We buy by open tender for a group of state universities and public research institutes. Their laboratories need a five-finger dexterous robot hand, right-hand version, for existing robot arms that use tools and carry cases made for people.

1. Quantity: 500 a year under a four-year framework.
2. Size: at most 240 mm from the arm's mounting face to the longest fingertip, and 100 mm across the four fingers. Mass: at most 700 g.
3. Carrying: 30 kg now and then, hung from a 25 mm handle in four hooked fingers. If two fingers slip, the other two must hold it.
4. Any single finger holds 5 kg hung at its middle joint. The thumb resists 2 N m at its root, bending and swinging.
5. The emergency stop cuts the supply. The hand must not let go.
6. Fingers close fully within 0.5 s and press with at least 2 N at the fingertip continuously.
7. Touch is reported from every fingertip and the palm.
8. Mounting: our adapter has a 38 h7 spigot, 9 mm long, with a notch 17 mm wide at the back for the connector. Four M3 radial threads lie 6.5 mm above the mounting face, at 45° to the notch.
9. Connection: one M12 Y-coded cable (IEC 61076-2-113) with EtherCAT and 24 V DC, 60 W. Some arms supply 12 V, others 48 V.
10. Duty: dry indoor rooms, 500,000 light grips.
11. Our technicians replace a damaged finger as one unit, with hand tools and without gluing.
12. Price aim: €5,000 each.

The maker should be an ordinary robotics firm with milling, turning, sheet-metal work, printing and electronics assembly, and with suppliers for moulding, casting, forging, gears, springs, grinding, heat treatment and coating.

# The design

**What the loads ask of a knuckle**

A 25 mm handle in hooked fingers lies about 33 mm in front of the knuckles. 30 kg is 294 N, so four fingers take 294 × 0.033 / 4 = 2.4 N m each, and two take 4.9. I design each knuckle to hold 5 N m. 5 kg just above a middle joint asks 49 × 0.0395 = 1.9 N m, so the handle governs.

These are holding loads. Powered grips are light, so the motors need not lift what the hand carries.

**Where the drives go, and what holds without power**

| Choice | Alternative | Why it loses |
|---|---|---|
| Finger motors in the palm | Motors in the fingers | The gear motor is 38 mm long behind its nose; the first segment has 36.5 mm between joints |
| Worm at the joint | Tendons from behind the wrist | A pulley of 8 mm radius puts 4.9 / 0.008 = 610 N in a cord, and each cord needs a brake |
| Worm at the joint | Bevel gears and a brake | At 3:1 the 12 mm gearhead holds 1.7 N m all the time, and six brakes need room |
| Six drives, five coupled joints | Eleven drives | Five more motors with encoders and drivers work against €5,000 |

Four drives serve the fingers, one bends the thumb and one swings it. The knuckles are about 21.2 mm apart, which leaves at least 6.5 mm between the fanned 12 mm motors for the frame's ribs and the leads. The motors slant 20° into the palm.

**One worm drive, six times**

The gearhead gives 25:1 and the worm another 25:1. At 39,000 rpm unloaded the joint turns at 39,000 / 625 = 62 rpm, or 374°/s; I rate it at 360.

Torque at 1 A is 2.2 mN m × 25 × 0.8 × 25 × 0.33 = 0.36 N m, and 1.09 at 3 A. The swing has a shorter motor with half of that.

The worm's lead angle is 4.95°. Its collar rubs on a bronze thrust bush, which adds to the friction in the teeth, so the drive locks down to a coefficient of about 0.043. Loaded the other way, as the swing can be, the worm bears on a smaller shoulder and needs about 0.051.

At 5 N m the tooth force is 5 / 0.00753 = 664 N. It passes through the bush, a shim and the motor's threaded nose into the housing. The gearhead's shaft slides in the worm's hexagon and takes none. The bush sees 664 / 31.7 mm² = 21 MPa.

**Why the finger wheels are hardened steel**

With one tooth carrying all, bending is 664 / (1.88 × 4.6 × 0.125) = 614 MPa. Phosphor bronze yields at about 300. A coarser bronze wheel at the same 11 mm centres, module 0.8 and 6 mm wide, still sees about 350 MPa, and its lead angle of nearly 7° locks less safely.

So the wheel is 42CrMo4 at 45 HRC, yielding at about 1250 MPa. The worm is harder, and the wheels are phosphated and run in extreme-pressure grease. Only ten gaps are cut, because no joint turns more than 90°. The hook load presses the segment's seat onto the wheel's flat, and an M3 screw takes out the play.

**Curling the fingertip with a link**

A crossed link runs from the housing, in front of the knuckle, to a crank pin behind the middle joint. From the straight finger, 76° at the knuckle bends the end by about 88°. A torsion spring at the middle joint takes up play.

**A metal skeleton under moulded shells**

The 30 kg path is fingers, knuckle housings, frame, wrist plate, collar. The shells carry none of it. Each housing sits on the frame with two M2.5 screws and a dowel. With two fingers loaded, a pair of screws sees 147 × 24.5 / 5.7 = 630 N.

| Pieces | Material | Process and what it asks |
|---|---|---|
| Frame, housings, thumb carrier, finger and thumb segments, thumb tip and its hard back | Aluminium 7075-T6 | Milled; inner corners rounded for the cutter |
| Wrist collar, ring, plate | Aluminium 6061-T6 | Turned; collar and plate also milled |
| Worms | 42CrMo4 | Turned, broached, hardened, ground |
| Wheels, links | 42CrMo4 | Milled; five wheels hardened and bore-ground |
| Knuckle shafts | 42CrMo4 | Turned, hardened, ground |
| Other made pins, pivot rings | Stainless 303 | Turned; pins also ground |
| Bushes | Phosphor bronze | Turned |
| Palm shell, back cover | PC-ABS | Injection moulded; 1° draft, thin even walls |
| Palm pad and its three plugs, thumb bellows | Chloroprene rubber | Moulded |
| Fingertip sleeves, thumb pad | Silicone | Moulded |
| Joint springs | Stainless 301 | Coiled |

At 500 a year over four years the shells can repay moulds. The metal pieces need true bores more than cheap blanks, so they are milled.

Gear motors, touch sensors, connectors, dowels and screws are bought.

**Power, data and moving leads**

A board in the wrist turns 12 to 48 V into 9 V. At 12 V, 60 W is 5 A, within the connector's 6 A pins. The main board under the back cover carries EtherCAT, six motor drivers and six sensor inputs.

Each fingertip sensor's flat tail runs behind the link, with slack bows where closing winds it round the link's eyes. The thumb's leads leave on the swing axis, so they only twist.

**Building and opening the hand**

Each finger is built as a module: bushes, worm, thrust bush, wheel, shim and motor, then the segments. The thumb unit goes on the frame first, then the fingers, main board, wrist and power board. The palm shell, back cover, pad with its plugs, and bellows follow.

The five shell screws lie under the rubber, which keeps the gripping face closed. Three of them come out through key holes in the pad, each closed by a rubber plug that ends flush with it. Without these holes the pad would have to be peeled and bonded again at each repair. The other two screws lie under the bellows, which makes repair slower.

**Check against the tender**

| Need | Verdict |
|---|---|
| 240 mm long, 100 mm wide | Met: about 213 and 87 mm |
| 700 g | Specified at 540 g; my estimates for the pieces add up to about 610 g. Both are under the limit; to be weighed |
| 30 kg, also on two fingers | Missed for now. Tooth bending has a margin of 2 at 5 N m. Where the worm bears on a narrow strip, I estimate 1000 to 1100 MPa locally; to be tested. That leaves only 1250 / 1100 = 1.1 against yielding, and a falling case can injure. If two fingers slip suddenly, the others can briefly see up to 4.9 + 2.4 = 7.3 N m, which takes this strip past yielding. Before release the finger wheels must be hobbed to the worm's form, so that the strip widens; the hob's form and the flank that it cuts have to be worked out. The margin of 2 needs all 4.6 mm to bear evenly, so the contact pattern after hardening has to be checked |
| 5 kg on one finger | Met at the teeth: 1.94 N m gives 238 MPa in bending and about 430 on the narrow strip, against 1250 |
| Thumb 2 N m | Met at the teeth: 266 N gives 246 MPa, and about 440 on the narrow strip, against about 750 in the softer swing wheel. Housing and screws are to be tested |
| Holds without power | Met by calculation at rest: it needs a friction of 0.051, and the 33% efficiency assumes about 0.085. To be tested under vibration; if it creeps, the worm needs a smaller lead angle |
| Closes in 0.5 s | Met unloaded: 85° at 360°/s takes 0.24 s |
| 2 N at the fingertip | Estimated at 3 N; to be tested, also for the motors' heat in the closed palm |
| Touch at fingertips and palm | Met: six sensors |
| Adapter and cable | Met in nominal size: 38 mm bore 9.5 mm deep for the 9 mm spigot, four radial holes, M12 Y-coded socket with a 16 mm body in the 17 mm notch. The bore's drawing must ask for H7; 12 and 48 V are to be tested |
| 60 W | Not shown: six motors at 1 A on 9 V take 54 W and the 3.3 V rail 1.3 W, which leaves 4.7 W for losses. Software must cap the continuous load as well as the peaks; to be tested |
| 500,000 grips | To be tested: steel runs on steel |
| Finger replaced without gluing | Missed. The finger is one unit on two screws, and the pad stays on the shell, but the bellows must be peeled and bonded again, and the main board comes off. Before release both ends of the bellows must be clamped or buttoned on instead of bonded. How its flange is held round the curved window has to be worked out, and the bellows' hold in gripping has to be tested |
| €5,000 | Not costed. Six drives, one worm design, plain bushes and moulded shells serve it |

30 kg is an occasional load. I estimate local peaks of 190 to 250 MPa in the frame, above what 7075 bears for endless cycles. How many lifts it does bear has to be worked out, and the buyer must be asked how many to expect. The finger joints are open to dust, which dry rooms allow.

The model doesn't yet have the changes needed before release: it still lacks the hobbed finger wheels and the clamped or buttoned bellows ends.

design.py (build123d, millimetres) builds the pieces and their assembly, and ends with product, the parts list, where each made piece names the folder of its shop programs. Its other words: bodies: what moves as one, the first standing still; joins: how the copies of a body hold; joints: a tree, each at 0 in the pose drawn; stops: copies that meet at the end of a range; loops: pins that close a linkage; couples: gears, screws, belts and cables; springs: their two ends; cables: drawn only; order: each copy with the way it comes from, and how far; show: about six seconds of the product at work; stands: false if it is held, hung or bolted down; mounted: what a wall, door or bench holds; slings: cloth or cord fast to two bodies; bends: pressed aside as the other moves; part_of: the larger machine; yearly: how many are made in a year; spec: the ratings, loads, sizes and flows of such a product; drives: what moves each axis; tools: tool points with their payload. Part 1 of 3:

FILE: design.py
"""Five-finger dexterous robot hand, right: eleven joints, six worm drives."""

import functools
import math
from bisect import bisect
from itertools import accumulate

from build123d import *


# Fingers: knuckle x, y, z and fan angle
FINGERS = {"index": (31.5, 14, 120, 3), "middle": (10.3, 15.6, 122.5, 0), "ring": (-10.9, 15.3, 121.5, -3), "little": (-32.2, 13.2, 118, -4)}
LEAN = 11  # the open fingers lean toward the palm
FIRST_L = 36.5
MOTOR_TILT = 20  # the motors slant from the knuckles into the palm
OPEN_STOP = 22  # at this angle to its worm a segment's back wall lands on the housing
FINGER_RANGE = (OPEN_STOP - MOTOR_TILT - LEAN, 76)

SWING_X, SWING_Y, SWING_Z = 17.5, -7, 41
BEND_R, BEND_RISE = 22, 26.5
THUMB_L = 41
THUMB_SWING, THUMB_LIFT = 48, 37
SWING_RANGE, BEND_RANGE = (-32, 58), (OPEN_STOP - THUMB_LIFT, 40)

# Worm drive, the same in all six joints
MODULE, TEETH, PRESSURE, HELIX, BACKLASH, TIP_RELIEF = 0.6, 25, 20, 4.95, 0.06, 0.02
WORM_Y = 11
LEAD = 1.892
WORM_D, WORM_ROOT, WORM_HALF = 8.15, 5.45, 2.8
WORM_GROOVE = 0.4  # width at the root
WORM_SHOULDER, WORM_TOP, WORM_COLLAR = 3, 5.3, (-6, -5)
DRIVE_HEX, DRIVE_DEPTH = 2.5, 3
GAPS, FIRST_GAP, GAP_ROOT, ROOT_FILLET, GAP_LEAN, THROAT_R = 10, 97.2, 0.56, 0.2, 5.8, 6  # a wheel has teeth only where its joint's range needs them
WHEEL_W, HUB_W, HUB_D, WHEEL_FLAT, WHEEL_FLATS = 4.6, 8.3, 5.8, 3, (180, 248.4)
SWING_HUB_D, SWING_FLAT, SWING_FLATS, SWING_HEX = 8.6, 4.4, (162, 262.8), 5.5
WHEEL_SCREW_Y, WHEEL_SCREW_L, WHEEL_SCREW_HOLE, WHEEL_THREAD = 3.9, 12, 3.2, 4.8
THRUST_D, THRUST_BORE, THRUST_L, SHIM_T = 9, 4.5, 2.8, 0.2  # under the worm's collar: thrust bush, shim, motor
THRUST_Z = WORM_COLLAR[0] - THRUST_L
NOSE_D, NOSE_PITCH, NOSE_Z = 10, 0.5, THRUST_Z - SHIM_T
MOTOR_Z = NOSE_Z - 3
MOTOR_D, GEARHEAD_L, MOTOR_L, SWING_MOTOR_L = 12, 12, 26, 18
CHAMBER_D, CHAMBER_TOP, HOUSING_TOP, HOUSING_NECK, HOUSING_BACK = 8.5, 3.4, 5.4, 16.1, 17.2
HOUSING_W, SLOT_W, CHEEK_R, SWING_CHEEK_R = 13.6, 8.4, 4.5, 5.8
SLOTS, CUTTER_R = ((-2.5, -9.7, 0), (5.8, -8.7, 14), (7.7, -5.9, 9)), 2.1  # floor, from, to
STOP_RAMP = (2, 7.8)  # along the segment's back wall
RUN, CLOSE_RUN, PRESS, PIN_PRESS = 0.04, 0.03, 0.02, 0.01  # on the diameter: running play, that of a ground journal, press fit, the fit of a ground pin

# Flanged bushes: bore, seat, length, flange, its thickness
SHAFT_D, PIN_D, SPIGOT_D = 4, 3, 6.5
SWING_PRESS = 0.03  # the largest bush is the tightest
JOURNAL_BUSH, SWING_BUSH, PIVOT_BUSH = (SHAFT_D, 5.5, 2.6, 7.5, 0.66), (SPIGOT_D, 8, 2.6, 9.6, 0.66), (PIN_D, 4, 2, 5.6, 0.36)

# Mounting face of a knuckle housing, upright from the knuckle
MOUNT_Y, MOUNT_TOP, MOUNT_END, MOUNT_Z, MOUNT_X, MOUNT_THREAD = -8.5, -10, -18.5, -12.8, 3.5, 4.8
DOWEL_D, DOWEL_L, DOWEL_SLIP_D = 2, 6, 2.02

# Swing housing and thumb carrier
SWING_BACK, SWING_SCREW_X, SWING_SCREW_Z, SWING_DOWELS = 20, 4.6, -2, (-7.5, 2.5)
STOP_R, STOP_D, STOP_L, STOP_FLANGE_R, STOP_HORN = 9.5, 3.6, 3, 10.5, 25
CARRIER_W, CARRIER_STEP, CARRIER_END, CARRIER_BORE = 14.6, -11, -26.5, 12.4
SPIGOT_L = HOUSING_W + 2 * (JOURNAL_BUSH[4] + RUN)
CARRIER_BASE = BEND_RISE - SPIGOT_L / 2

# Coupling links: the foot pin from the knuckle, and the crank behind the middle joint
FOOT_R, FOOT_ANGLE = 7.9, 47  # below the housing's front
FOOT_HEAD_D, FOOT_HEAD_T = 3.2, 0.5
CRANK_R, CRANK_ANGLE, THUMB_CRANK_R, THUMB_CRANK_ANGLE = 7.3, 45, 7.5, 15
LINK_PIN, LINK_EYE, LINK_T = 2, 1.9, 1.8
LINK_BOW = ((0, 15), (0.9, -8), (0.9, -3.5))  # off the straight line, from the foot or from the tip
LINK_WIDTHS = ((-3, 8), (2, 8), (6, 5.8), (15, 5.8), (19, 2.6))  # along the link, width

# Pivots
FORK_W, FORK_R = 15, 5.5
SHAFT_L, PIN_L, THUMB_PIN_L = 18, 14.4, 19
RING_D, RING_T, RING_FLOOR, RING_RECESS = 7.6, 1.1, 0.5, 5.3
HEAD_D, HEAD_T, PIVOT_SCREW_L = 5, 0.8, 4
TONGUE_W, TONGUE_GAP, WINDOW_W, WINDOW_TOP = 10, 10.9, 5, 7.5
SPRING_WIRE, SPRING_R, SPRING_PITCH, SPRING_TURNS = 0.5, 2.85, 0.7, 6
SPRING_LEG, SPRING_KNEE, SPRING_BEND = 6.5, 10, 55  # the long leg bears on the segment's back wall, well under its notch

# Hollows and outlines of the segments
CAVITY_Y, CAVITY_R = (-4.8, 7), 3.1
BRIDGE_Y, BRIDGE_TOP, SEAT_W, SEAT_Y = 1.2, 11, 6.6, 6.3  # the bridge behind the link, and the wheel's seat under it
ARCH_R = 6.5
ARCH, THUMB_ARCH, BACK_WALL = 13.8, 16, 5.4  # above the knuckle
NOTCH, THUMB_NOTCH, NOTCH_R = (7.3, 9.3), (6.9, 10.4), 2.6  # below the middle joint: palm side, back
CHEEK_SLOPE, THUMB_CHEEK_SLOPE = (9.5, -1), (13.6, -7.6)
SHOULDER, THUMB_SHOULDER = ((-7, 7.8), (2.5, 7), (9.5, 1.2)), ((-6.5, 6.6), (3, 5.9), (13, -2.4))

# Limbs as rows: place along the limb, half width, palm side, back, fullness
FIRST_ROWS = [(-7, 9.5, -7.8, 8.5, 3.8), (4, 9.5, -7.8, 8.5, 3.8), (13, 9.1, -7.5, 8.6, 3.4), (22, 8.5, -6.6, 8.8, 3.1), (31, 8.2, -6.4, 9, 3), (43, 8, -6.4, 9, 3)]
SECOND_ROWS = [(-9, 8, -6.3, 9, 3), (5, 8, -6.3, 9, 3), (18, 7.8, -6.2, 8.7, 2.9)]
SLEEVE_ROWS = [(0, 7.9, -6.3, 8.8, 2.9), (12, 7.7, -6.4, 7.9, 2.7), (23, 7.5, -7.6, 6.4, 2.6), (30, 7.2, -8.6, 4.6, 2.4)]
SHORT_SLEEVE_ROWS = [(0, 7.9, -6.3, 8.8, 2.9), (7, 7.8, -6.6, 7.9, 2.7), (14, 7.6, -7.6, 6.4, 2.6), (20, 7.2, -8.6, 4.6, 2.4)]
TIP_DOME, TIP_CURL = 8.5, -1.5
BAND, LONG_BAND = 9.5, 17  # bare metal above the middle joint
CORE_W, CORE_Y, CORE_R, CORE_SHORT = 10, (-4, 2.5), 2.5, 2.5
SPADE_L, SPADE_Y = 8, -1.4  # the core's flat end carries the sensor into the dome
CORE_BORE, CORE_BORE_X, CORE_BORE_Y = 3, 2.2, 0.3  # lightening holes
SENSOR_W, SENSOR_L, SENSOR_T = 4.6, 8, 1
LEAD_D, LEAD_DEPTH = 2.7, 2.3  # the way for the sensor's flat tail, 2.5 wide
THUMB_ROWS = [(-7, 9.5, -7.8, 8.5, 3.8), (2, 9.5, -7.8, 8.6, 3.8), (13, 10.3, -7.4, 11.5, 3.2), (26, 11.2, -6.4, 13.6, 2.7), (38, 11.2, -5.7, 13.1, 2.7), (48, 11.1, -5.5, 12.9, 2.7)]
THUMB_TIP_ROWS = [(-9, 11.1, -5.5, 12.8, 2.7), (5, 11.1, -5.5, 12.9, 2.7), (16, 11.3, -5.7, 12.7, 2.6), (25, 11.2, -5.2, 11.9, 2.5), (31, 10.6, -3.4, 11.1, 2.4), (36, 8.5, 0.2, 10, 2.2), (39, 5, 3.6, 8.8, 2), (40.2, 1.2, 6.3, 7.7, 2)]
THUMB_HOLE_D, THUMB_HOLE_Y, THUMB_HOLE_Z = 9, 2, 21  # three holes under the bellows take the studs of its cuff
THUMB_BAND, NAIL_Y = 16.5, 7
BLADE_Y, BLADE_KNEE, BLADE_SLOPE, BLADE_END = 0, 29, 30, 37.5  # the blade's end slopes with the pad and carries the sensor
FACET_START, FACET_TILT, FACET_RIDGE = (11.4, 20), 7, 4
NAIL_PEGS, NAIL_PEG_D, NAIL_PEG_L = (8, 21.5), 4.5, 2.5

# Palm as rows: height, little-finger side, thumb side, palm, back, seam, fullness of palm and back, depth of the valleys between the knuckles, palm wall
PALM_ROWS = [
    (28, -24, 24, -24, 24, 4, 2.25, 1.85, 0, 2.7),
    (36, -30.8, 31, -25.3, 27, 6.5, 2.5, 2.1, 0, 2.7),
    (46, -36, 36.3, -25, 29.5, 8.5, 2.8, 2.2, 0, 2.7),
    (60, -39.5, 40, -22, 31.5, 10, 3.5, 2.4, 0, 2.7),
    (75, -41, 41.6, -18, 32.8, 10, 3.8, 2.8, 0, 2.7),
    (90, -41.75, 41.75, -13.8, 33.7, 10, 4, 3.3, 0, 2.7),
    (98, -41.75, 41.75, -11.3, 33.7, 10, 4.2, 3.6, 0.1, 2.6),
    (104, -41.75, 41.75, -7.8, 33.7, 10, 4.6, 4.2, 1, 1.7),
    (110, -41.75, 41.75, -3, 33.7, 10, 5, 5.2, 2.8, 1.5),
    (116, -41.75, 41.75, -0.2, 33.7, 10, 5, 6.2, 3.8, 1.5),
    (129, -41.75, 41.75, 0.5, 33.5, 10, 5, 6.4, 4.4, 1.5),
]
VALLEYS, VALLEY_W = (-21.3, -0.2, 20.9), 3.6
COVER_WALL, PAD_T, GROOVE_DEPTH, GROOVE_W, FILM_T, SEAM_GAP = 1.3, 1.3, 0.45, 0.9, 0.3, 0.1
PALM_LOBE, ROOF = -7.8, ((10, 5.2), (16.6, 2.5), (20.6, -8))  # top edges, from each knuckle
PALM_NOTCH, BACK_NOTCH, NOTCH_W = (13, -10.4), (19, -7), 3  # y where the cut starts, z under the knuckles
BACK_CREASES, CREASE_W, CREASE_DEPTH = ((20.5, 30.5), (32.7, 99)), 0.6, 0.3  # x and z of the lines on the back
DRAFT = 1
PAD_TOP = [(-45, 91.5), (-22, 93), (0, 95), (21, 97.5), (34, 96.5), (45, 90)]
PAD_SEAM = [(14.5, 100), (10, 91), (3, 82.5), (-2.5, 70), (-4, 56), (-1.5, 44), (4, 36), (6.5, 31), (6.5, 24)]
PAD_EDGE = ((1, 25), (7, 100))  # y and z of its edge on the side
FLANGE_EDGE = ((1.5, 25), (7, 45), (8.7, 60), (8.7, 100))  # the bellows' flange is bonded to the shell from the window back to here
GROOVES, GROOVE_PITCH, GROOVE_CENTRE, GROOVE_R = 14, 4.4, (-105, 150), 97
THUMB_WINDOW = (26.5, 62.5, 49, 52, 19)  # x, z, width, height, corner
FILM, FILM_LEAD, FILM_HOLE_D = (-20, 73, 24, 20), (-27, 69), 3  # palm sensor: x, z, width, height, and the hole for its tail

# Bellows: its root on the palm, from under the thumb round by the palm's middle; its cuff as rows along the thumb
BELLOWS_ROOT = [(24, -15.5, 35), (12, -24, 37), (6.5, -25, 45), (5, -23.5, 55), (6, -20.5, 66), (9, -17.5, 77), (14, -15, 85), (21, -13.5, 89.5), (29, -12, 90.5), (36, -9, 87.5),
                (40.5, -3.5, 81), (41, -1, 72), (40, -0.5, 62), (37.5, -1, 52), (33, -5, 42)]
BELLOWS_FOLDS, FOLD_DEPTH, BELLOWS_WALL = 6, 1.9, 0.85
FOLD_PROFILE = ((0.05, 0.7), (0.25, 1), (0.45, 0.7), (0.55, -0.7), (0.75, -1), (0.95, -0.7))  # along one fold, share of its depth
CUFF_ROWS = [(15, 13.9, -9.8, 16.8, 2.2), (19.5, 13.6, -9, 16.3, 2.4), (24, 13.2, -8.3, 15.6, 2.6), (29, 12.4, -7.4, 14.7, 2.7)]
STUD_ROWS = [(16.5, 9.4, -5.8, 10.9, 2.9), (22, 9.8, -5.5, 12, 2.7), (30, 10, -5.2, 12.3, 2.7)]  # the ends of the cuff's three studs, inside the thumb's holes

# Wrist
COLLAR_H, COLLAR_END_R, COLLAR_BELLY_R, COLLAR_TOP_R = 21, 24.6, 25.5, 24.3
RING_TOP, WRIST_TOP, WRIST_R, WRIST_STEP_R, PLATE_T = 23.5, 28, 23.9, 22.9, 3.5
ADAPTER_D, ADAPTER_DEPTH, COLLAR_BORE = 38, 9.5, 36  # takes the arm's 38 h7 adapter spigot, which is notched 17 wide for the socket
RADIAL_Z, RADIAL_D, RADIAL_SINK = 6.5, 3.4, 5.4
SOCKET_Z, SOCKET_FLANGE_D, SOCKET_FLANGE_T, SOCKET_SEAT_Y = 11.5, 18, 2.5, 22.8
SOCKET_THREAD, SOCKET_PITCH, SOCKET_DEPTH = 16, 1.5, 10.5  # the body of a flush M12 socket
SCALLOPS, SCALLOP_W, SCALLOP_DEPTH = ((-11, 11), (169, 191), (229, 311)), 8, 10.5  # in the bore between the screws
WRIST_SCREW_R, WRIST_SCREW_ANGLES, POCKET_R = 20.5, (30, 150, 210, 330), 17
FOOT_SCREWS, FOOT_DOWELS = ((-10.5, -9), (-10.5, -2.5), (-6.5, 12.6), (4, 13)), ((-10.5, 3.5), (-1.2, 14.5))
LEAD_SLOT = (-3.5, -2.5, 4.5, 22)  # x, y, width, length: the bus lead's plug passes it
SHELL_GATE, GATE_POCKET_D, GATE_POCKET_DEPTH = (-21.3, 2.9), 3, 0.8  # the palm shell's gate leaves its stub in a pocket of the plate

# Palm frame
FRAME_Y, FRAME_BACK, BAR_T = 13, 17, 4
FOOT_X, FOOT_Y, FOOT_H, FOOT_THREAD = (-14, -7, 7.5), (-12.5, 9.3), 6, 5.3  # an L under the palm's front and back
WEB_X, WEB_KNEE, WEB_ROOT_R, WEB_HOLE_D, GUSSET_TOP, SPINE_X = (-16.5, -13.5), 40, 7, 13, 43, -5.5
PAD_END, PAD_Z = 22.5, (33.7, 49.4)  # the swing housing's pad
# The seats of the knuckle housings: from, to, and the lower edge; the outer two overhang their rib and are deeper
BARS = {"index": (-10, 6.5, -21), "middle": (-10.5, 11, MOUNT_END), "ring": (-9, 10.5, MOUNT_END), "little": (-6.5, 10.5, -21)}
RIBS, RIB_W, RIB_Y, RIB_HEAD_Y, RIB_STEP, RIB_TOP = (-20, 0.4, 20.2), 4, 7, (1.2, 9), 97.5, 109
BEAM_Z = (63.3, 67.8)
# The shells' screws lie under the rubber: x, z, and the face that the palm shell bears on
RIB_SCREWS = ((RIBS[0], 89, RIB_Y), (RIBS[2], 93.5, RIB_Y))  # through the frame into the back cover
SEAM_SCREWS = ((-30.3, 45, 7.4), (30.3, 45, 7.4))  # into bosses of the back cover, which also locate it
WEB_SCREW = (-13, 37.5, FOOT_Y[0])
SHELL_SCREWS = (*RIB_SCREWS, *SEAM_SCREWS, WEB_SCREW)
KEY_HOLES = ((*RIB_SCREWS[0], 13), (*SEAM_SCREWS[0], 8), (*WEB_SCREW, 3.5))  # the screws under the palm pad, and where each one's plug starts above the screw's seat
INSERTS = (*[(x, z, FRAME_BACK) for x, z, y in RIB_SCREWS], *SEAM_SCREWS)
LIP, LIP_H, LIP_Z = (1.5, 2.65), 2, (50, 98)  # the palm shell's lip inside the back cover: from and to under the outer face, height, ends

# Boards
BOARD_T, BOARD_Y = 1.2, 23
BOARD_EDGE = ((13, 41), (13, 45), (22.5, 54), (28, 63), (28, 80))
BOARD_SCREWS = ((-17, 65.5), (14, 65.5), (-10, 54))
POWER_D, POWER_NOTCH, POWER_SCREWS, SPACER_L = 33, (17, 11.5), ((12.5, 5), (2.5, -13.5)), 2
GAP_PAD = (6, -3.5, 11, 11)  # x, y, width, length
# Sockets: width, depth, height, and how far the plug stands out; then each one's place on its board, turn, and side
DRIVE_PLUG, SENSOR_PLUG, BUS_PLUG, INLET_PLUG = (12, 4.3, 2.9, 2), (9.4, 4.6, 2, 0), (21.8, 6.2, 2, 2), (15.8, 6.2, 2, 2)
DRIVE_SOCKETS = [(-20.85, 77.2, 0, 1), (-6.95, 77.2, 0, 1), (6.95, 77.2, 0, 1), (20.85, 77.2, 0, 1), (-25.2, 70, 90, -1), (25.2, 70, -90, -1)]
SENSOR_SOCKETS = [(-16.2, 77, 0, -1), (-5.4, 77, 0, -1), (5.4, 77, 0, -1), (16.2, 77, 0, -1), (-24.5, 68, 90, 1), (24.5, 68, -90, 1)]
BUS_SOCKET, INLET_SOCKET = (0, 44.7, 180, -1), (10, 0, -90, 1)

PITCH = {2: 0.4, 2.5: 0.45, 3: 0.5}
CLEAR = {2: 2.2, 2.5: 2.7, 3: 3.4}
LOW = (Align.CENTER, Align.CENTER, Align.MIN)
HIGH = (Align.CENTER, Align.CENTER, Align.MAX)


# Frames. A drive's own frame has X along the joint, Y toward the worm and Z along the worm, away from the motor.

def sin(angle):
    return math.sin(math.radians(angle))


def cos(angle):
    return math.cos(math.radians(angle))


def upright(finger):
    x, y, z, fan = FINGERS[finger]
    return Pos(x, y, z) * Rot(0, fan, 0)


def foot_pin(angle=0):
    """Y and Z of the link's foot pin, seen from a segment that is turned by that angle in its housing."""
    return -FOOT_R * cos(FOOT_ANGLE - angle), -FOOT_R * sin(FOOT_ANGLE - angle)


def crank_pin(thumb):
    r, angle = (THUMB_CRANK_R, THUMB_CRANK_ANGLE) if thumb else (CRANK_R, CRANK_ANGLE)
    return r * cos(angle), -r * sin(angle)


def link_ends(thumb):
    """Both pins of a link in its first segment's frame."""
    y, z = crank_pin(thumb)
    return foot_pin(THUMB_LIFT if thumb else MOTOR_TILT + LEAN), (y, z + (THUMB_L if thumb else FIRST_L))


SWING_DRIVE = Pos(SWING_X, SWING_Y, SWING_Z) * Rot(0, 90, 0)
SWUNG = Pos(SWING_X, SWING_Y, 0) * Rot(0, 0, THUMB_SWING)
BEND_DRIVE = SWUNG * Pos(0, -BEND_R, SWING_Z + BEND_RISE) * Rot(90, 0, 180)
THUMB = BEND_DRIVE * Rot(THUMB_LIFT, 0, 0)
THUMB_TIP = THUMB * Pos(0, 0, THUMB_L)


# Sculpted bodies

def even(rows, count):
    """Rows at even steps, on curves that pass through the given ones and never overshoot them."""
    steps = [math.hypot(b[0] - a[0], max(abs(v - u) for u, v in zip(a[1:4], b[1:4]))) for a, b in zip(rows, rows[1:])]
    rates = [[(v - u) / h for u, v in zip(a, b)] for a, b, h in zip(rows, rows[1:], steps)]
    slopes = [rates[0], *([2 * p * q / (p + q) if p * q > 0 else 0 for p, q in zip(a, b)] for a, b in zip(rates, rates[1:])), rates[-1]]
    out = []
    for i in range(count):
        s, k = i * sum(steps) / (count - 1), 0
        while k < len(steps) - 1 and s > steps[k]:
            s, k = s - steps[k], k + 1
        t, h = s / steps[k], steps[k]
        out.append([(1 + 2 * t) * (1 - t) ** 2 * a + t * (1 - t) ** 2 * h * p + t * t * (3 - 2 * t) * b + t * t * (t - 1) * h * q
                    for a, b, p, q in zip(rows[k], rows[k + 1], slopes[k], slopes[k + 1])])
    return out


def spaced(fine, count):
    """Points at even distances along a fine line, and that distance."""
    run = [0, *accumulate((b - a).length for a, b in zip(fine, fine[1:]))]
    spots = [(bisect(run, s := run[-1] * k / count) - 1, s) for k in range(1, count)]
    return [fine[0], *(fine[i] + (fine[i + 1] - fine[i]) * ((s - run[i]) / (run[i + 1] - run[i])) for i, s in spots), fine[-1]], run[-1] / count


def full(value, n):
    return math.copysign(abs(value) ** (2 / n), value) if abs(value) > 1e-9 else 0


def oval_points(half, y0, y1, n):
    """A closed section; n = 2 is an ellipse, 4 a rounded square."""
    return spaced([Vector(half * full(sin(t), n), (y0 + y1) / 2 + (y1 - y0) / 2 * full(cos(t), n)) for t in range(361)], 24)[0][:-1]


def loop(points):
    return Wire([Edge.make_spline(points, periodic=True, parameters=list(range(len(points) + 1)))])


def limb(rows, count=12):
    return Solid.make_loft([loop([p + Vector(0, 0, row[0]) for p in oval_points(*row[1:])]) for row in even(rows, count)])


def domed(rows):
    """The rows of a fingertip, closed by a dome that curls toward the palm."""
    z, half, y0, y1, n = rows[-1]
    mid, high = (y0 + y1) / 2, (y1 - y0) / 2
    return rows + [(z + TIP_DOME * sin(t), half * cos(t), mid + TIP_CURL * sin(t) - high * cos(t), mid + TIP_CURL * sin(t) + high * cos(t), 2 + (n - 2) * cos(t)) for t in (22, 42, 58, 72, 85)]


@functools.cache
def palm_body(side, inset=0.0, share=0.0):
    """The palm in front of its seam (side -1) or behind it (1). With an inset, or a share of the palm's wall, a smaller body that runs past the seam and both ends."""
    rows, wires = even(PALM_ROWS, 22), []
    past = min(inset + 2 * share, 2) / 2
    for k, (z, x0, x1, front, back, seam, n_front, n_back, valley, wall) in enumerate(rows):
        a, b = rows[max(k - 1, 0)], rows[min(k + 1, len(rows) - 1)]
        shrink = [(inset + share * wall) * math.hypot(1, (b[i] - a[i]) / (b[0] - a[0])) for i in (1, 2, 3 if side < 0 else 4)]
        z += past * ((k == len(rows) - 1) - (k == 0)) / 2
        x0, x1, seam = x0 + shrink[0], x1 - shrink[1], seam + side * (SEAM_GAP / 2 - past)
        high, n = (front + shrink[2] - seam, n_front) if side < 0 else (back - shrink[2] - seam, n_back)
        lean, fine = abs(high) * math.tan(math.radians(2)), []
        for t in range(721):
            rise = full(sin(t / 4), n)
            x = (x0 + x1) / 2 + ((x1 - x0) / 2 - lean * rise) * full(cos(t / 4), n)
            fine.append(Vector(x, seam + high * rise, z))
        points, step = spaced(fine, 48)
        points = [p - Vector(0, side * valley * sum(math.exp(-((p.X - v) / VALLEY_W) ** 2) for v in VALLEYS)) for p in points]
        ways = [Vector(-lean, way * high).normalized() * step for way in (1, -1)]
        wires.append(Wire([Edge.make_spline(points, ways, parameters=list(range(49)), scale=False), Edge.make_line(points[-1], points[0])]))
    return Solid.make_loft(wires)


def centre_of(points):
    return sum(points, Vector()) / len(points)


def outward(ring, i, step):
    """The normal of a wall that runs round a ring and along a step."""
    return step.cross(ring[(i + 1) % len(ring)] - ring[i - 1]).normalized()


def round_thumb(s, *section):
    return [(THUMB * Pos(p.X, p.Y, s)).position for p in oval_points(*section)]


@functools.cache
def bellows_folds():
    """The middle of the wall as rings, from the root to the cuff."""
    curve = Edge.make_spline([Vector(p) for p in BELLOWS_ROOT], periodic=True)
    s, half, y0, y1, n = CUFF_ROWS[0]
    root, neck = [curve @ (k / 24) for k in range(24)], round_thumb(s, half - BELLOWS_WALL / 2, y0 + BELLOWS_WALL / 2, y1 - BELLOWS_WALL / 2, n)
    rings = []
    for k in range(BELLOWS_FOLDS):
        for along, rise in FOLD_PROFILE:
            t = (k + along) / (BELLOWS_FOLDS + 0.1)
            ring, grow = [p + (q - p) * t for p, q in zip(root, neck)], FOLD_DEPTH * rise + 0.7 * (1 - t) + 1.2 * sin(180 * t) - 0.8
            rings.append([p + outward(ring, i, neck[i] - root[i]) * grow for i, p in enumerate(ring)])
    return root, rings, neck


@functools.cache
def bellows_body(depth=0.0):
    """The folded cone from inside the palm to the cuff on the thumb, so deep under its outer face. At the wall's full depth it is the room inside."""
    root, folds, neck = bellows_folds()
    a, lift = centre_of(root), BELLOWS_WALL / 2 - depth
    way = sum(((p - a).cross(q - a) for p, q in zip(root[1:], root)), Vector()).normalized()
    buried = [p - (p - a).normalized() * 3 - way * 1.5 for p in root]
    line = [[a + (p - a - way * (p - a).dot(way)) * 0.7 - way * 5 for p in root], buried, *folds, neck, round_thumb(*CUFF_ROWS[1])]
    rings = [[p - way * depth for p in line[0]]]
    for before, ring, after in zip(line, line[1:], line[2:]):
        normals = [(outward(ring, i, p - before[i]), outward(ring, i, after[i] - p)) for i, p in enumerate(ring)]
        rings.append([p + (u + v) * (lift / (1 + u.dot(v))) for p, (u, v) in zip(ring, normals)])
    cuff = STUD_ROWS if depth == BELLOWS_WALL else [(s + depth / 2, half - depth, y0 + depth, y1 - depth, n) for s, half, y0, y1, n in CUFF_ROWS[1:]]
    return Solid.make_loft([loop(ring) for ring in [*rings, *[round_thumb(*row) for row in cuff]]], ruled=True)


# Holes, each down from z = 0

def turned(*profile):
    """A body of revolution about Z through (radius, z) points."""
    outline = [(0, profile[0][1]), *profile, (0, profile[-1][1])]
    points = [Vector(r, 0, z) for k, (r, z) in enumerate(outline) if k == 0 or (r, z) != outline[k - 1]]
    return Solid.revolve(Face(Wire.make_polygon(points)), 360, Axis.Z)


def drilled(d, depth, lead=0.0):
    """A hole with its lead-in and the drill's point."""
    return turned((d / 2 + lead, 0), (d / 2, -lead), (d / 2, -depth), (0, -depth - 0.3 * d))


def tapped(d, depth):
    core, end = (d - PITCH[d]) / 2, depth + 2 * PITCH[d]
    return turned((d / 2, 0), (d / 2, -depth), (core, -depth), (core, -end), (0, -end - 0.6 * core))


def front(y):
    """A plane across the palm: sketches in x and z; what is extruded by a negative amount goes toward the back."""
    return Plane.XZ.offset(-y)


def from_front(x, y, z):
    """A place whose Z points out of the palm."""
    return Pos(x, y, z) * Rot(90, 0, 0)


def from_back(x, y, z):
    return Pos(x, y, z) * Rot(-90, 0, 0)


def sides(x, y=0, z=0):
    """Two places on one cross axis, each with Z pointing outward."""
    return [Pos(way * x, y, z) * Rot(0, way * 90, 0) for way in (1, -1)]


def hexagon(flats):
    """Drawn with its corners along the sketch's X."""
    with BuildSketch() as sketch:
        RegularPolygon(flats / 2, 6, major_radius=False)
    return sketch.sketch


# The worm drive

WORM_AXIS = Pos(0, WORM_Y, 0)
TAP_END, TAP_HOLE_END, SEAT_TOP = NOSE_Z + 0.2, NOSE_Z + 1, WORM_COLLAR[0] + 0.2


@functools.cache
def gear_room():
    """What each of the three kinds of housing is hollowed by."""
    with BuildPart() as room:
        with Locations(WORM_AXIS):
            add(turned((NOSE_D / 2, MOTOR_Z), (NOSE_D / 2, TAP_END), ((NOSE_D - NOSE_PITCH) / 2, TAP_END), ((NOSE_D - NOSE_PITCH) / 2, TAP_HOLE_END),
                       (THRUST_D / 2, TAP_HOLE_END + 0.25), (THRUST_D / 2, SEAT_TOP), (CHAMBER_D / 2, SEAT_TOP), (CHAMBER_D / 2, CHAMBER_TOP),
                       (PIVOT_BUSH[1] / 2, CHAMBER_TOP), (PIVOT_BUSH[1] / 2, HOUSING_TOP + 1)))
        for floor, z0, z1 in SLOTS:
            with BuildSketch(front(floor)):
                with Locations((0, (z0 + z1) / 2)):
                    RectangleRounded(SLOT_W, z1 - z0, CUTTER_R)
            extrude(amount=20)
        with Locations(*sides(HOUSING_W / 2)):
            add(drilled(JOURNAL_BUSH[1], 3.5, 0.3))
    return room.part


def turned_by(angle, y, z):
    """A point of the mounting leg or of a segment, in the drive's frame."""
    return y * cos(angle) - z * sin(angle), y * sin(angle) + z * cos(angle)


def polar(r, angle):
    return turned_by(angle, r, 0)


LUG_R, LUG_SLOPE, BARREL_LEAN, MOTOR_GAP = 2.2, 154, 4, WORM_Y - MOTOR_D / 2 - 0.3
MOUNT = Rot(MOTOR_TILT, 0, 0)


def on_lug(angle):
    return foot_pin()[0] + LUG_R * cos(angle), foot_pin()[1] + LUG_R * sin(angle)


def housing_head(*lower):
    """The side outline from the link's lug over the stop ramp to the worm's back, and on through the lower points."""
    with BuildSketch(Plane.YZ) as outline:
        Polygon(*reversed([on_lug(LUG_SLOPE), polar(CHEEK_R, LUG_SLOPE), polar(CHEEK_R, 130), *[turned_by(OPEN_STOP, y, BACK_WALL) for y in STOP_RAMP],
                           (WORM_Y - 1.5, HOUSING_TOP), (HOUSING_NECK - 1.3, HOUSING_TOP), (HOUSING_NECK, HOUSING_TOP - 1.3), *lower]), align=None)
        Circle(CHEEK_R)
        with Locations(foot_pin()):
            Circle(LUG_R)
    with BuildPart() as head:
        extrude(outline.sketch, amount=HOUSING_W / 2, both=True)
        with Locations(sides(HOUSING_W / 2, *foot_pin())[0]):
            add(drilled(LINK_PIN, HOUSING_W + 1, 0.2), mode=Mode.SUBTRACT)
    return head.part


def make_knuckle_housing():
    leg = [turned_by(MOTOR_TILT, y, z) for y, z in ((MOUNT_Y + 3, MOUNT_END), (MOUNT_Y, MOUNT_END), (MOUNT_Y, -5))]
    with BuildPart() as housing:
        add(housing_head((HOUSING_BACK, MOTOR_Z), (MOTOR_GAP, MOTOR_Z), (MOTOR_GAP, MOTOR_Z - CUTTER_R), *leg))
        # The back is a barrel round the worm, and leans away from the cover
        with BuildSketch(Plane(Pos(0, HOUSING_BACK - HOUSING_W / 2 - 0.05, MOTOR_Z) * Rot(BARREL_LEAN, 0, 0))):
            Rectangle(2 * HOUSING_W, HOUSING_W, align=(Align.CENTER, Align.MIN))
            Circle(HOUSING_W / 2, mode=Mode.SUBTRACT)
        extrude(amount=25, both=True, mode=Mode.SUBTRACT)
        add(gear_room(), mode=Mode.SUBTRACT)
        with Locations(*[MOUNT * from_front(x, MOUNT_Y, MOUNT_Z) for x in (-MOUNT_X, MOUNT_X)]):
            add(tapped(2.5, MOUNT_THREAD), mode=Mode.SUBTRACT)
        with Locations(MOUNT * from_front(0, MOUNT_Y, MOUNT_Z)):
            add(drilled(DOWEL_D, DOWEL_L / 2, 0.2), mode=Mode.SUBTRACT)
    return housing.part


STOP_ARC = [180 - THUMB_SWING + end for end in SWING_RANGE]  # the way of the carrier's stop pin, seen from the swing drive
SWING_TURN = OPEN_STOP - SWING_RANGE[0]  # the swing wheel's angle to its worm


def make_swing_housing():
    horns = [STOP_ARC[0] - STOP_HORN, STOP_ARC[1] + STOP_HORN]
    with BuildPart() as housing:
        with BuildSketch(Plane.YZ):
            Polygon(polar(SWING_CHEEK_R, 225), (MOTOR_GAP - 0.7, MOTOR_Z), (HOUSING_BACK, MOTOR_Z), (SWING_BACK, MOTOR_Z + 2), (SWING_BACK, HOUSING_TOP), (SWING_CHEEK_R, HOUSING_TOP), (0, SWING_CHEEK_R), align=None)
            Circle(SWING_CHEEK_R)
        extrude(amount=HOUSING_W / 2, both=True)
        # The upper cheek spreads into a flange; the ends of the notch in its rim are the swing's two stops
        with BuildSketch(Plane.YZ.offset(-HOUSING_W / 2)):
            with BuildLine():
                rim = CenterArc((0, 0), STOP_FLANGE_R, horns[0], horns[1] - horns[0])
                Polyline(rim @ 1, (MOTOR_GAP - 0.7, MOTOR_Z), (SWING_BACK, HOUSING_TOP), rim @ 0)
            make_face()
            SlotArc(Edge.make_circle(STOP_R, start_angle=STOP_ARC[0], end_angle=STOP_ARC[1]), STOP_D, mode=Mode.SUBTRACT)
        extrude(amount=(HOUSING_W - SLOT_W) / 2)
        add(gear_room(), mode=Mode.SUBTRACT)
        with Locations(sides(HOUSING_W / 2)[1]):
            add(drilled(SWING_BUSH[1], 3.5, 0.3), mode=Mode.SUBTRACT)
        with Locations(*[from_back(x, SWING_BACK, SWING_SCREW_Z) for x in (-SWING_SCREW_X, SWING_SCREW_X)]):
            add(tapped(2.5, MOUNT_THREAD), mode=Mode.SUBTRACT)
        with Locations(*[from_back(0, SWING_BACK, z) for z in SWING_DOWELS]):
            add(drilled(DOWEL_D, DOWEL_L / 2, 0.2), mode=Mode.SUBTRACT)
    return housing.part


def make_thumb_carrier():
    with BuildPart() as carrier:
        add(housing_head((CARRIER_BASE, -7), (CARRIER_BASE, CARRIER_STEP), (1, CARRIER_STEP), on_lug(245)))
        # The sleeve round the gearhead stands on the swing's spigot
        with BuildSketch(Plane.XY.offset(CARRIER_STEP)):
            with Locations((0, WORM_Y)):
                Circle(CARRIER_W / 2)
                Rectangle(CARRIER_W, CARRIER_BASE - WORM_Y, align=(Align.CENTER, Align.MIN))
        extrude(amount=CARRIER_END - CARRIER_STEP)
        with Locations((0, WORM_Y, MOTOR_Z)):
            Cylinder(CARRIER_BORE / 2, MOTOR_L, align=HIGH, mode=Mode.SUBTRACT)
        add(gear_room(), mode=Mode.SUBTRACT)
        # Spigot: upper journal, the hexagon that the swing wheel is pressed on, lower journal
        with Locations(from_back(0, CARRIER_BASE, -BEND_R)):
            Cylinder((SPIGOT_D - RUN) / 2, (SPIGOT_L - HUB_W) / 2, align=LOW)
            Cylinder((SHAFT_D - RUN) / 2, SPIGOT_L, align=LOW)
        extrude(from_back(0, BEND_RISE, -BEND_R) * Rot(0, 0, SWING_TURN + THUMB_SWING) * hexagon(SWING_HEX + PRESS), amount=HUB_W / 2, both=True)
        with Locations(from_back(0, CARRIER_BASE + SPIGOT_L, -BEND_R)):
            add(tapped(2, PIVOT_SCREW_L + 0.2), mode=Mode.SUBTRACT)
        with Locations(from_back(0, CARRIER_BASE, STOP_R - BEND_R)):
            Cylinder((STOP_D - RUN) / 2, STOP_L, align=LOW)
    return carrier.part


WORM_END, WORM_NECK = THRUST_Z + 0.1, WORM_ROOT - 0.1


def make_worm():
    """One start, right hand. The load presses its ground collar on the thrust bush; flanks and collar together lock it down to a friction of 0.04."""
    crest, root = WORM_D / 2, WORM_ROOT / 2
    flank = (crest + 0.1 - root) * math.tan(math.radians(PRESSURE))
    with BuildPart() as worm:
        add(turned((crest - 0.4, -WORM_HALF), (crest, 0.4 - WORM_HALF), (crest, WORM_HALF - 0.4), (crest - 0.4, WORM_HALF)))
        groove = Face(Wire.make_polygon([(r, 0, way * (WORM_GROOVE / 2 + f)) for r, f, way in ((root, 0, -1), (crest + 0.1, flank, -1), (crest + 0.1, flank, 1), (root, 0, 1))]))
        one_turn = Solid.sweep(groove, Wire([Edge.make_helix(LEAD, LEAD, root)]), is_frenet=True)
        for k in range(-3, 2):
            with Locations((0, 0, (k + 0.25) * LEAD)):
                add(one_turn, mode=Mode.SUBTRACT)
        neck, journal, pivot = WORM_NECK / 2, (THRUST_BORE - CLOSE_RUN) / 2, (PIN_D - CLOSE_RUN) / 2
        add(turned((journal - 0.3, WORM_END), (journal, WORM_END + 0.3), (journal, WORM_COLLAR[0]), (crest, WORM_COLLAR[0]), (crest, WORM_COLLAR[1]), (neck, WORM_COLLAR[1]),
                   (neck, WORM_SHOULDER), (pivot, WORM_SHOULDER), (pivot, WORM_TOP - 0.3), (pivot - 0.3, WORM_TOP)))
        # The gearhead's shaft slides in this hexagon and takes no thrust
        extrude(Pos(0, 0, WORM_END) * hexagon(DRIVE_HEX), amount=DRIVE_DEPTH, mode=Mode.SUBTRACT)
        with Locations(Pos(0, 0, WORM_END) * Rot(180, 0, 0)):
            add(drilled(DRIVE_HEX, DRIVE_DEPTH + 0.5, 0.3), mode=Mode.SUBTRACT)
    return worm.part


PITCH_R = MODULE * TEETH / 2 / cos(HELIX)
WHEEL_R, ROOT_R = round(PITCH_R + MODULE, 2), PITCH_R - 1.25 * MODULE
GAP_ANGLES = [FIRST_GAP - k * 360 / TEETH for k in range(GAPS)]


def gap_flank(count=6):
    """Points on one flank of a tooth gap that opens along X: the root's corner, then the involute, eased toward the tip."""
    pressure = math.atan(math.tan(math.radians(PRESSURE)) / cos(HELIX))
    base, involute = PITCH_R * math.cos(pressure), lambda a: math.tan(a) - a
    eased = lambda r: BACKLASH / 2 + TIP_RELIEF * max(r - PITCH_R, 0) / MODULE
    half = lambda r: math.degrees(math.pi / 2 / TEETH + eased(r) / PITCH_R - involute(pressure) + involute(math.acos(base / r)))
    return [(ROOT_R, GAP_ROOT / 2), *[polar(r, half(r)) for r in (base + (WHEEL_R + 0.3 - base) * k / (count - 1) for k in range(count))]]


def gap_section():
    """Its root is rounded, under the reach of the worm's crest."""
    with BuildSketch() as outline:
        with BuildLine():
            flanks = [[(x, way * y) for x, y in gap_flank()] for way in (1, -1)]
            for flank in flanks:
                Spline(flank[1:])
            Polyline(flanks[0][1], flanks[0][0], flanks[1][0], flanks[1][1])
            Line(flanks[0][-1], flanks[1][-1])
        make_face()
        fillet(outline.vertices().group_by(Axis.X)[0], ROOT_FILLET)
    return outline.sketch


def toothed_sector(hub_d, flat, flats):
    """Each gap is hollowed round the worm and leans as its thread does at the wheel's tips. The thread still bears only on a narrow strip of the face; the finger wheels must be hobbed to widen it."""
    with BuildPart() as gap:
        revolve(gap_section(), axis=Axis((ROOT_R + THROAT_R, 0, 0), (0, 1, 0)))
    with BuildPart() as sector:
        Cylinder(WHEEL_R, WHEEL_W, rotation=(0, 0, flats[0]))
        Cylinder(hub_d / 2, HUB_W)
        with Locations(*[Rot(0, 0, angle) * Rot(-GAP_LEAN, 0, 0) for angle in GAP_ANGLES]):
            add(gap.part, mode=Mode.SUBTRACT)
        with Locations(*[Rot(0, 0, angle) * Pos(flat, 0, 0) for angle in flats]):
            Box(WHEEL_R, 3 * WHEEL_R, 2 * WHEEL_W, align=(Align.MIN, Align.CENTER, Align.CENTER), mode=Mode.SUBTRACT)
    return sector.part


WHEEL_TAP = sides(WHEEL_FLAT, WHEEL_SCREW_Y)[1]


def make_worm_wheel():
    """Hardened steel, softer than its worm, and phosphated against scuffing. A screw draws its flat against the segment's seat, so the torque passes without play."""
    with BuildPart() as wheel:
        add(toothed_sector(HUB_D, WHEEL_FLAT, WHEEL_FLATS))
        with Locations(Pos(0, 0, HUB_W / 2), Rot(180, 0, 0) * Pos(0, 0, HUB_W / 2)):
            add(drilled(SHAFT_D, HUB_W / 2, 0.3), mode=Mode.SUBTRACT)
        with Locations(WHEEL_TAP):
            add(tapped(3, WHEEL_THREAD), mode=Mode.SUBTRACT)
    return wheel.part


def make_swing_wheel():
    """Steel as sold, quenched and tempered, so that its hexagon stays as broached; phosphated against scuffing."""
    with BuildPart() as wheel:
        add(toothed_sector(SWING_HUB_D, SWING_FLAT, SWING_FLATS))
        extrude(hexagon(SWING_HEX), amount=HUB_W, both=True, mode=Mode.SUBTRACT)
        with Locations(Rot(180, 0, 0) * Pos(0, 0, HUB_W / 2)):
            add(drilled(SWING_HEX - 0.2, 1, 0.6), mode=Mode.SUBTRACT)
    return wheel.part


def flanged_bush(press, bore, seat, length, flange, thick):
    """Pressed in as far as its flange, which stands on z = 0."""
    r = (seat + press) / 2
    with BuildPart() as bush:
        add(turned((r - 0.3, -length), (r, 0.3 - length), (r, 0), (flange / 2, 0), (flange / 2, thick - 0.2), (flange / 2 - 0.2, thick)))
        with Locations((0, 0, thick)):
            add(drilled(bore, length + thick, 0.2), mode=Mode.SUBTRACT)
    return bush.part


def make_journal_bush():
    return flanged_bush(PRESS, *JOURNAL_BUSH)


def make_swing_bush():
    return flanged_bush(SWING_PRESS, *SWING_BUSH)


def make_pivot_bush():
    return flanged_bush(PRESS, *PIVOT_BUSH)


def make_thrust_bush():
    """It carries the worm's journal, and on its face the worm's collar."""
    r = (THRUST_D - PRESS) / 2
    with BuildPart() as bush:
        add(turned((r, 0), (r, THRUST_L - 0.3), (r - 0.3, THRUST_L)))
        with Locations((0, 0, THRUST_L)):
            add(drilled(THRUST_BORE, THRUST_L, 0.3), mode=Mode.SUBTRACT)
    return bush.part


def make_foot_pin():
    r = (LINK_PIN + PIN_PRESS) / 2
    with BuildPart() as pin:
        add(turned((r - 0.2, -HOUSING_W), (r, 0.4 - HOUSING_W), (r, 0), (FOOT_HEAD_D / 2, 0), (FOOT_HEAD_D / 2, FOOT_HEAD_T)))
    return pin.part


def joint_pin(length, d=PIN_D):
    r = (d - CLOSE_RUN) / 2
    with BuildPart() as pin:
        add(turned((r - 0.15, -length / 2), (r, 0.3 - length / 2), (r, length / 2 - 0.3), (r - 0.15, length / 2)))
        with Locations(Pos(0, 0, length / 2), Rot(180, 0, 0) * Pos(0, 0, length / 2)):
            add(tapped(2, PIVOT_SCREW_L + 0.2), mode=Mode.SUBTRACT)
    return pin.part


def make_knuckle_shaft():
    return joint_pin(SHAFT_L, SHAFT_D)


def make_middle_pin():
    return joint_pin(PIN_L)


def make_thumb_pin():
    return joint_pin(THUMB_PIN_L)

def make_pivot_ring():
    with BuildPart() as ring:
        add(turned((RING_D / 2, 0), (RING_D / 2, RING_T - 0.3), (RING_D / 2 - 0.3, RING_T)))
        with Locations((0, 0, RING_T)):
            CounterBoreHole(CLEAR[2] / 2, RING_RECESS / 2, RING_T - RING_FLOOR)
    return ring.part


# Fingers and thumb: X along the joints, Y toward the back, Z toward the tip

def first_segment(rows, length, arch, notch, slope, pin_l):
    back = max(row[3] for row in rows) + 1
    with BuildPart() as segment:
        add(limb(rows))
        # Side outline: a round cheek at each pivot
        with BuildSketch(Plane.YZ):
            Polygon((-FORK_R, 0), (FORK_R * cos(38), -FORK_R * sin(38)), (9.5, 3.6), (back + 1, 9), (back + 1, length + slope[1] - 1), (slope[0], length + slope[1]), (5 * cos(52), length + 5 * sin(52)),
                    (-5, length), (-7, length - notch[0] - 1), (-10, length - notch[0] - 4), (-10, arch + 2), (-7.2, arch - 5), align=None)
            Circle(FORK_R)
            with Locations((0, length)):
                Circle(5)
        extrude(amount=FORK_W, both=True, mode=Mode.INTERSECT)
        # The arch over the knuckle housing, and the fork with the wheel's seat in it
        with BuildSketch(front(BRIDGE_Y)):
            with Locations((0, arch)):
                RectangleRounded(FORK_W, 3 * arch, ARCH_R, align=(Align.CENTER, Align.MAX))
        extrude(amount=20, mode=Mode.SUBTRACT)
        with Locations((0, 0, BACK_WALL)):
            Box(FORK_W, 2 * back, 20, align=HIGH, mode=Mode.SUBTRACT)
        with Locations((0, BRIDGE_Y, WHEEL_FLAT)):
            Box(SEAT_W, SEAT_Y - BRIDGE_Y, BACK_WALL - WHEEL_FLAT, align=(Align.CENTER, Align.MIN, Align.MIN))
        with Locations((0, WHEEL_SCREW_Y, BRIDGE_TOP)):
            Cylinder(WHEEL_SCREW_HOLE / 2, BRIDGE_TOP, align=HIGH, mode=Mode.SUBTRACT)
        # The way for link and lead, and the fork for the tongue
        with BuildSketch(Plane.XY.offset(BRIDGE_TOP)):
            with Locations((0, sum(CAVITY_Y) / 2)):
                RectangleRounded(TONGUE_GAP, CAVITY_Y[1] - CAVITY_Y[0], CAVITY_R)
        extrude(amount=length, mode=Mode.SUBTRACT)
        for below, amount in zip(notch, (back, -back)):
            with BuildSketch(front(0)):
                with Locations((0, length - below)):
                    RectangleRounded(TONGUE_GAP, 20, NOTCH_R, align=(Align.CENTER, Align.MIN))
            extrude(amount=amount, mode=Mode.SUBTRACT)
        # Pivots
        for d, x, z in ((SHAFT_D, SHAFT_L / 2, 0), (PIN_D, pin_l / 2, length)):
            with Locations(sides(x, 0, z)[0]):
                add(drilled(d, 2 * x, 0.3), mode=Mode.SUBTRACT)
        with Locations(*sides(SHAFT_L / 2), *sides(pin_l / 2, 0, length)):
            Cylinder(RING_D / 2 + 0.1, 5, align=LOW, mode=Mode.SUBTRACT)
    return segment.part


def make_first_segment():
    return first_segment(FIRST_ROWS, FIRST_L, ARCH, NOTCH, CHEEK_SLOPE, PIN_L)


def make_thumb_segment():
    with BuildPart() as segment:
        add(first_segment(THUMB_ROWS, THUMB_L, THUMB_ARCH, THUMB_NOTCH, THUMB_CHEEK_SLOPE, THUMB_PIN_L))
        with Locations(*sides(FORK_W, THUMB_HOLE_Y, THUMB_HOLE_Z), from_back(0, FORK_W, THUMB_HOLE_Z)):
            Cylinder(THUMB_HOLE_D / 2, FORK_W - TONGUE_GAP / 2 + 1, align=HIGH, mode=Mode.SUBTRACT)
    return segment.part


def tongue_relief(shoulder):
    """What is taken off both sides of a tongue, under the shoulder."""
    with BuildPart() as relief:
        with BuildSketch(*[Plane.YZ.offset(x) for x in (TONGUE_W / 2, -TONGUE_W / 2 - 10)]):
            with BuildLine():
                ThreePointArc(*shoulder)
                Polyline(shoulder[2], (shoulder[2][0] + 2, -12), (shoulder[0][0] - 2, -12), shoulder[0])
            make_face()
        extrude(amount=10, dir=(1, 0, 0))
    return relief.part


def lead_hole(face):
    """From the window's roof up to the groove in the core's face."""
    return Pos(0, face + LEAD_DEPTH - LEAD_D / 2 - 0.05, WINDOW_TOP - 1) * Rot(180, 0, 0)


def tongue_room(thumb, face, sensor, band):
    """The window for spring and link, the pivot holes, and the sensor's seat with the way for its tail."""
    with BuildPart() as room:
        for floor, top in ((SPRING_R + SPRING_WIRE / 2, WINDOW_TOP), (15, 2.4)):
            with BuildSketch(front(floor)):
                with Locations((0, top)):
                    RectangleRounded(WINDOW_W, 25, 1.6, align=(Align.CENTER, Align.MAX))
            extrude(amount=25)
        with Locations(*sides(TONGUE_W / 2)):
            add(drilled(PIVOT_BUSH[1], TONGUE_W / 2, 0.2))
        with Locations(sides(TONGUE_W / 2, *crank_pin(thumb))[0]):
            add(drilled(LINK_PIN, TONGUE_W, 0.2))
        with BuildSketch(Plane(sensor * from_back(0, 0, 0))):
            RectangleRounded(SENSOR_W + 0.2, SENSOR_L + 0.2, 1.1)
        extrude(amount=SENSOR_T)
        with BuildSketch(front(face + LEAD_DEPTH)):
            with Locations((0, band + 0.3)):
                RectangleRounded(LEAD_D + 0.1, sensor.position.Z - band - SENSOR_L / 2 + 1.5, 1.1, align=(Align.CENTER, Align.MIN))
        extrude(amount=LEAD_DEPTH)
        with Locations(lead_hole(face)):
            add(drilled(LEAD_D, band - WINDOW_TOP + 2.6))
    return room.part


def tongue_outline(thumb):
    y, z = crank_pin(thumb)
    with BuildSketch(Plane.YZ) as outline:
        Polygon((-8, 40), (-8, 0.5), (-3.9, -3.9), (y - 0.6, z - 2.1), (y + 1.8, z - 1.3), *([(y + 2.2, z), (y + 2.2, 2.4), (NAIL_Y, 2.4), (NAIL_Y, 40)] if thumb else [(10, 0), (10, 40)]), align=None)
        with Locations((y, z)):
            Circle(2.2)
    return outline.sketch


def core_length(rows):
    return rows[-1][0] - CORE_SHORT


def sensor_place(band, rows):
    """The middle of the sensor's face, under the place where the finger pinches."""
    return Pos(0, CORE_Y[0], band + core_length(rows) + SPADE_L - CORE_W / 2)


def core_section(y0, y1):
    with BuildSketch() as section:
        with Locations((0, (y0 + y1) / 2)):
            RectangleRounded(CORE_W, y1 - y0, CORE_R)
    return section.sketch


def finger_core(rows):
    length = core_length(rows)
    with BuildPart() as core:
        extrude(core_section(*CORE_Y), amount=length + SPADE_L)
        with Locations((0, SPADE_Y, length)):
            Box(2 * CORE_W, CORE_W, 2 * SPADE_L, align=(Align.CENTER, Align.MIN, Align.MIN), mode=Mode.SUBTRACT)
        with BuildSketch(front(0)):
            with Locations((0, length + SPADE_L - CORE_W / 2)):
                Rectangle(2 * CORE_W, CORE_W, align=(Align.CENTER, Align.MIN))
                Circle(CORE_W / 2, mode=Mode.SUBTRACT)
        extrude(amount=CORE_W, mode=Mode.SUBTRACT)
    return core.part


def second_segment(band, rows):
    with BuildPart() as segment:
        add(limb(SECOND_ROWS, 6))
        split(bisect_by=Plane.XY.offset(band), keep=Keep.BOTTOM)
        extrude(tongue_outline(False), amount=FORK_W, both=True, mode=Mode.INTERSECT)
        add(tongue_relief(SHOULDER), mode=Mode.SUBTRACT)
        with Locations((0, 0, band)):
            add(finger_core(rows))
        add(tongue_room(False, CORE_Y[0], sensor_place(band, rows), band), mode=Mode.SUBTRACT)
        with Locations(*[(way * CORE_BORE_X, CORE_BORE_Y, band + core_length(rows)) for way in (1, -1)]):
            add(drilled(CORE_BORE, core_length(rows) - 1), mode=Mode.SUBTRACT)
    return segment.part


def make_second_segment():
    return second_segment(BAND, SLEEVE_ROWS)


def make_long_second_segment():
    return second_segment(LONG_BAND, SLEEVE_ROWS)


def make_short_second_segment():
    return second_segment(BAND, SHORT_SLEEVE_ROWS)


def sleeve(rows):
    with BuildPart() as rubber:
        add(limb(domed(rows), 24))
        add(finger_core(rows), mode=Mode.SUBTRACT)
        # The nail
        with Locations(Pos(0, 5.2, rows[-1][0] - 5) * Rot(18, 0, 0)):
            Box(20, 5, 20, align=(Align.CENTER, Align.MIN, Align.MIN), mode=Mode.SUBTRACT)
    return rubber.part


def make_fingertip_sleeve():
    return sleeve(SLEEVE_ROWS)


def make_short_fingertip_sleeve():
    return sleeve(SHORT_SLEEVE_ROWS)


@functools.cache
def thumb_tip_body():
    return limb(THUMB_TIP_ROWS, 24)


BLADE_FACE = Pos(0, BLADE_Y, BLADE_KNEE) * Rot(-BLADE_SLOPE, 0, 0)
THUMB_SENSOR = BLADE_FACE * Pos(0, 0, SENSOR_L / 2 + 0.9)


def thumb_blade():
    with BuildPart() as blade:
        extrude(Pos(0, 0, THUMB_BAND) * core_section(BLADE_Y, NAIL_Y + 5), amount=BLADE_END - THUMB_BAND)
        split(bisect_by=front(NAIL_Y), keep=Keep.TOP)
        split(bisect_by=Plane(BLADE_FACE * from_back(0, 0, 0)), keep=Keep.TOP)
    return blade.part


def make_thumb_tip():
    with BuildPart() as tip:
        add(thumb_tip_body())
        split(bisect_by=Plane.XY.offset(THUMB_BAND), keep=Keep.BOTTOM)
        extrude(tongue_outline(True), amount=FORK_W, both=True, mode=Mode.INTERSECT)
        add(tongue_relief(THUMB_SHOULDER), mode=Mode.SUBTRACT)
        with Locations(*[(way * (TONGUE_W / 2 + 5), NAIL_Y + 5, 0) for way in (1, -1)]):
            Box(10, 10, 20, mode=Mode.SUBTRACT)
        add(thumb_blade())
        add(tongue_room(True, BLADE_Y, THUMB_SENSOR, THUMB_BAND), mode=Mode.SUBTRACT)
        with Locations(*[(0, NAIL_Y, z) for z in NAIL_PEGS]):
            Cylinder(NAIL_PEG_D / 2, 2 * NAIL_PEG_L + 0.6, rotation=(90, 0, 0), mode=Mode.SUBTRACT)
    return tip.part


def make_thumb_nail():
    """The hard back of the thumb's tip."""
    with BuildPart() as nail:
        add(thumb_tip_body())
        split(bisect_by=front(NAIL_Y), keep=Keep.BOTTOM)
        split(bisect_by=Plane.XY.offset(-5), keep=Keep.TOP)
        add(tongue_relief(THUMB_SHOULDER), mode=Mode.SUBTRACT)
        with BuildSketch(front(crank_pin(True)[0] + 2.5)):
            with Locations((0, 3.6)):
                RectangleRounded(TONGUE_W + 0.3, 20, 1.6, align=(Align.CENTER, Align.MAX))
        extrude(amount=5, mode=Mode.SUBTRACT)
        # The nail's two facets meet in a ridge
        for way in (1, -1):
            with BuildSketch(Plane(Pos(0, *FACET_START) * Rot(FACET_TILT, 0, way * FACET_RIDGE) * from_back(0, 0, 0))):
                with Locations((0, -15)):
                    SlotOverall(30, 13, rotation=90)
            extrude(amount=4, mode=Mode.SUBTRACT)
        with Locations(*[from_front(0, NAIL_Y, z) for z in NAIL_PEGS]):
            add(turned((NAIL_PEG_D / 2 - RUN, 0), (NAIL_PEG_D / 2 - RUN, NAIL_PEG_L)))
    return nail.part


def make_thumb_pad():
    with BuildPart() as pad:
        add(thumb_tip_body())
        split(bisect_by=Plane.XY.offset(THUMB_BAND), keep=Keep.TOP)
        split(bisect_by=front(NAIL_Y), keep=Keep.TOP)
        add(thumb_blade(), mode=Mode.SUBTRACT)
    return pad.part


def link_length(thumb):
    return math.dist(*link_ends(thumb))


def link_place(thumb):
    (y0, z0), (y1, z1) = link_ends(thumb)
    return Pos(0, y0, z0) * Rot(-math.degrees(math.atan2(y1 - y0, z1 - z0)), 0, 0)


def link(thumb):
    """From the foot pin along Z; it bows behind the middle pin."""
    length = link_length(thumb)
    with BuildPart() as bar:
        with BuildSketch(Plane.YZ):
            line = [(0, 0), *[(y, z % length) for y, z in LINK_BOW], (0, length)]
            Polygon(*[(y + LINK_T / 2, z) for y, z in line], *[(y - LINK_T / 2, z) for y, z in line[::-1]], align=None)
            with Locations(line[0], line[-1]):
                Circle(LINK_EYE)
                Circle((LINK_PIN + RUN) / 2, mode=Mode.SUBTRACT)
        extrude(amount=SLOT_W, both=True)
        with BuildSketch(front(0)) as plan:
            widths = [*LINK_WIDTHS, (length + 3, LINK_WIDTHS[-1][1])]
            Polygon(*[(w / 2, z) for z, w in widths], *[(-w / 2, z) for z, w in widths[::-1]], align=None)
            fillet(plan.vertices().filter_by_position(Axis.Y, 0, length), 4)
        extrude(amount=5, both=True, mode=Mode.INTERSECT)
    return bar.part


def make_finger_link():
    return link(False)


def make_thumb_link():
    return link(True)


SPRING_X, SPRING_KINK = SPRING_TURNS * SPRING_PITCH / 2, 1
SPRING_REACH = (CAVITY_Y[1] - SPRING_WIRE / 2 - SPRING_R - SPRING_KINK * (1 - cos(SPRING_BEND))) / sin(SPRING_BEND)
SPRING_TIPS = [(SPRING_X, SPRING_R, SPRING_LEG), (-SPRING_X, CAVITY_Y[1] - SPRING_WIRE / 2, -SPRING_KNEE - SPRING_KINK * sin(SPRING_BEND) - SPRING_REACH * cos(SPRING_BEND))]


def make_joint_spring():
    """It straightens the tip and so takes up the link's play. Its coils wind up as the finger closes."""
    with BuildPart() as spring:
        with BuildLine() as wire:
            knee = Vector(-SPRING_X, SPRING_R, -SPRING_KNEE)
            heel = knee + Vector(0, 1 - cos(SPRING_BEND), -sin(SPRING_BEND)) * SPRING_KINK
            Line(SPRING_TIPS[1], heel)
            TangentArc(knee, heel, tangent=(0, 0, -1))
            stretch = Line(knee, (-SPRING_X, SPRING_R, 0))
            for t in range(90, 360 * SPRING_TURNS + 1, 90):
                stretch = TangentArc(stretch @ 1, (SPRING_PITCH * t / 360 - SPRING_X, SPRING_R * cos(t), SPRING_R * sin(t)), tangent=stretch % 1)
            Line(stretch @ 1, SPRING_TIPS[0])
        with BuildSketch(Plane(SPRING_TIPS[1], z_dir=heel - Vector(SPRING_TIPS[1]))):
            Circle(SPRING_WIRE / 2)
        sweep(path=wire.wire())
    return spring.part


# Frame and wrist

SWING_SCREWS = [(SWING_X + SWING_SCREW_Z, SWING_Z + way * SWING_SCREW_X) for way in (-1, 1)]
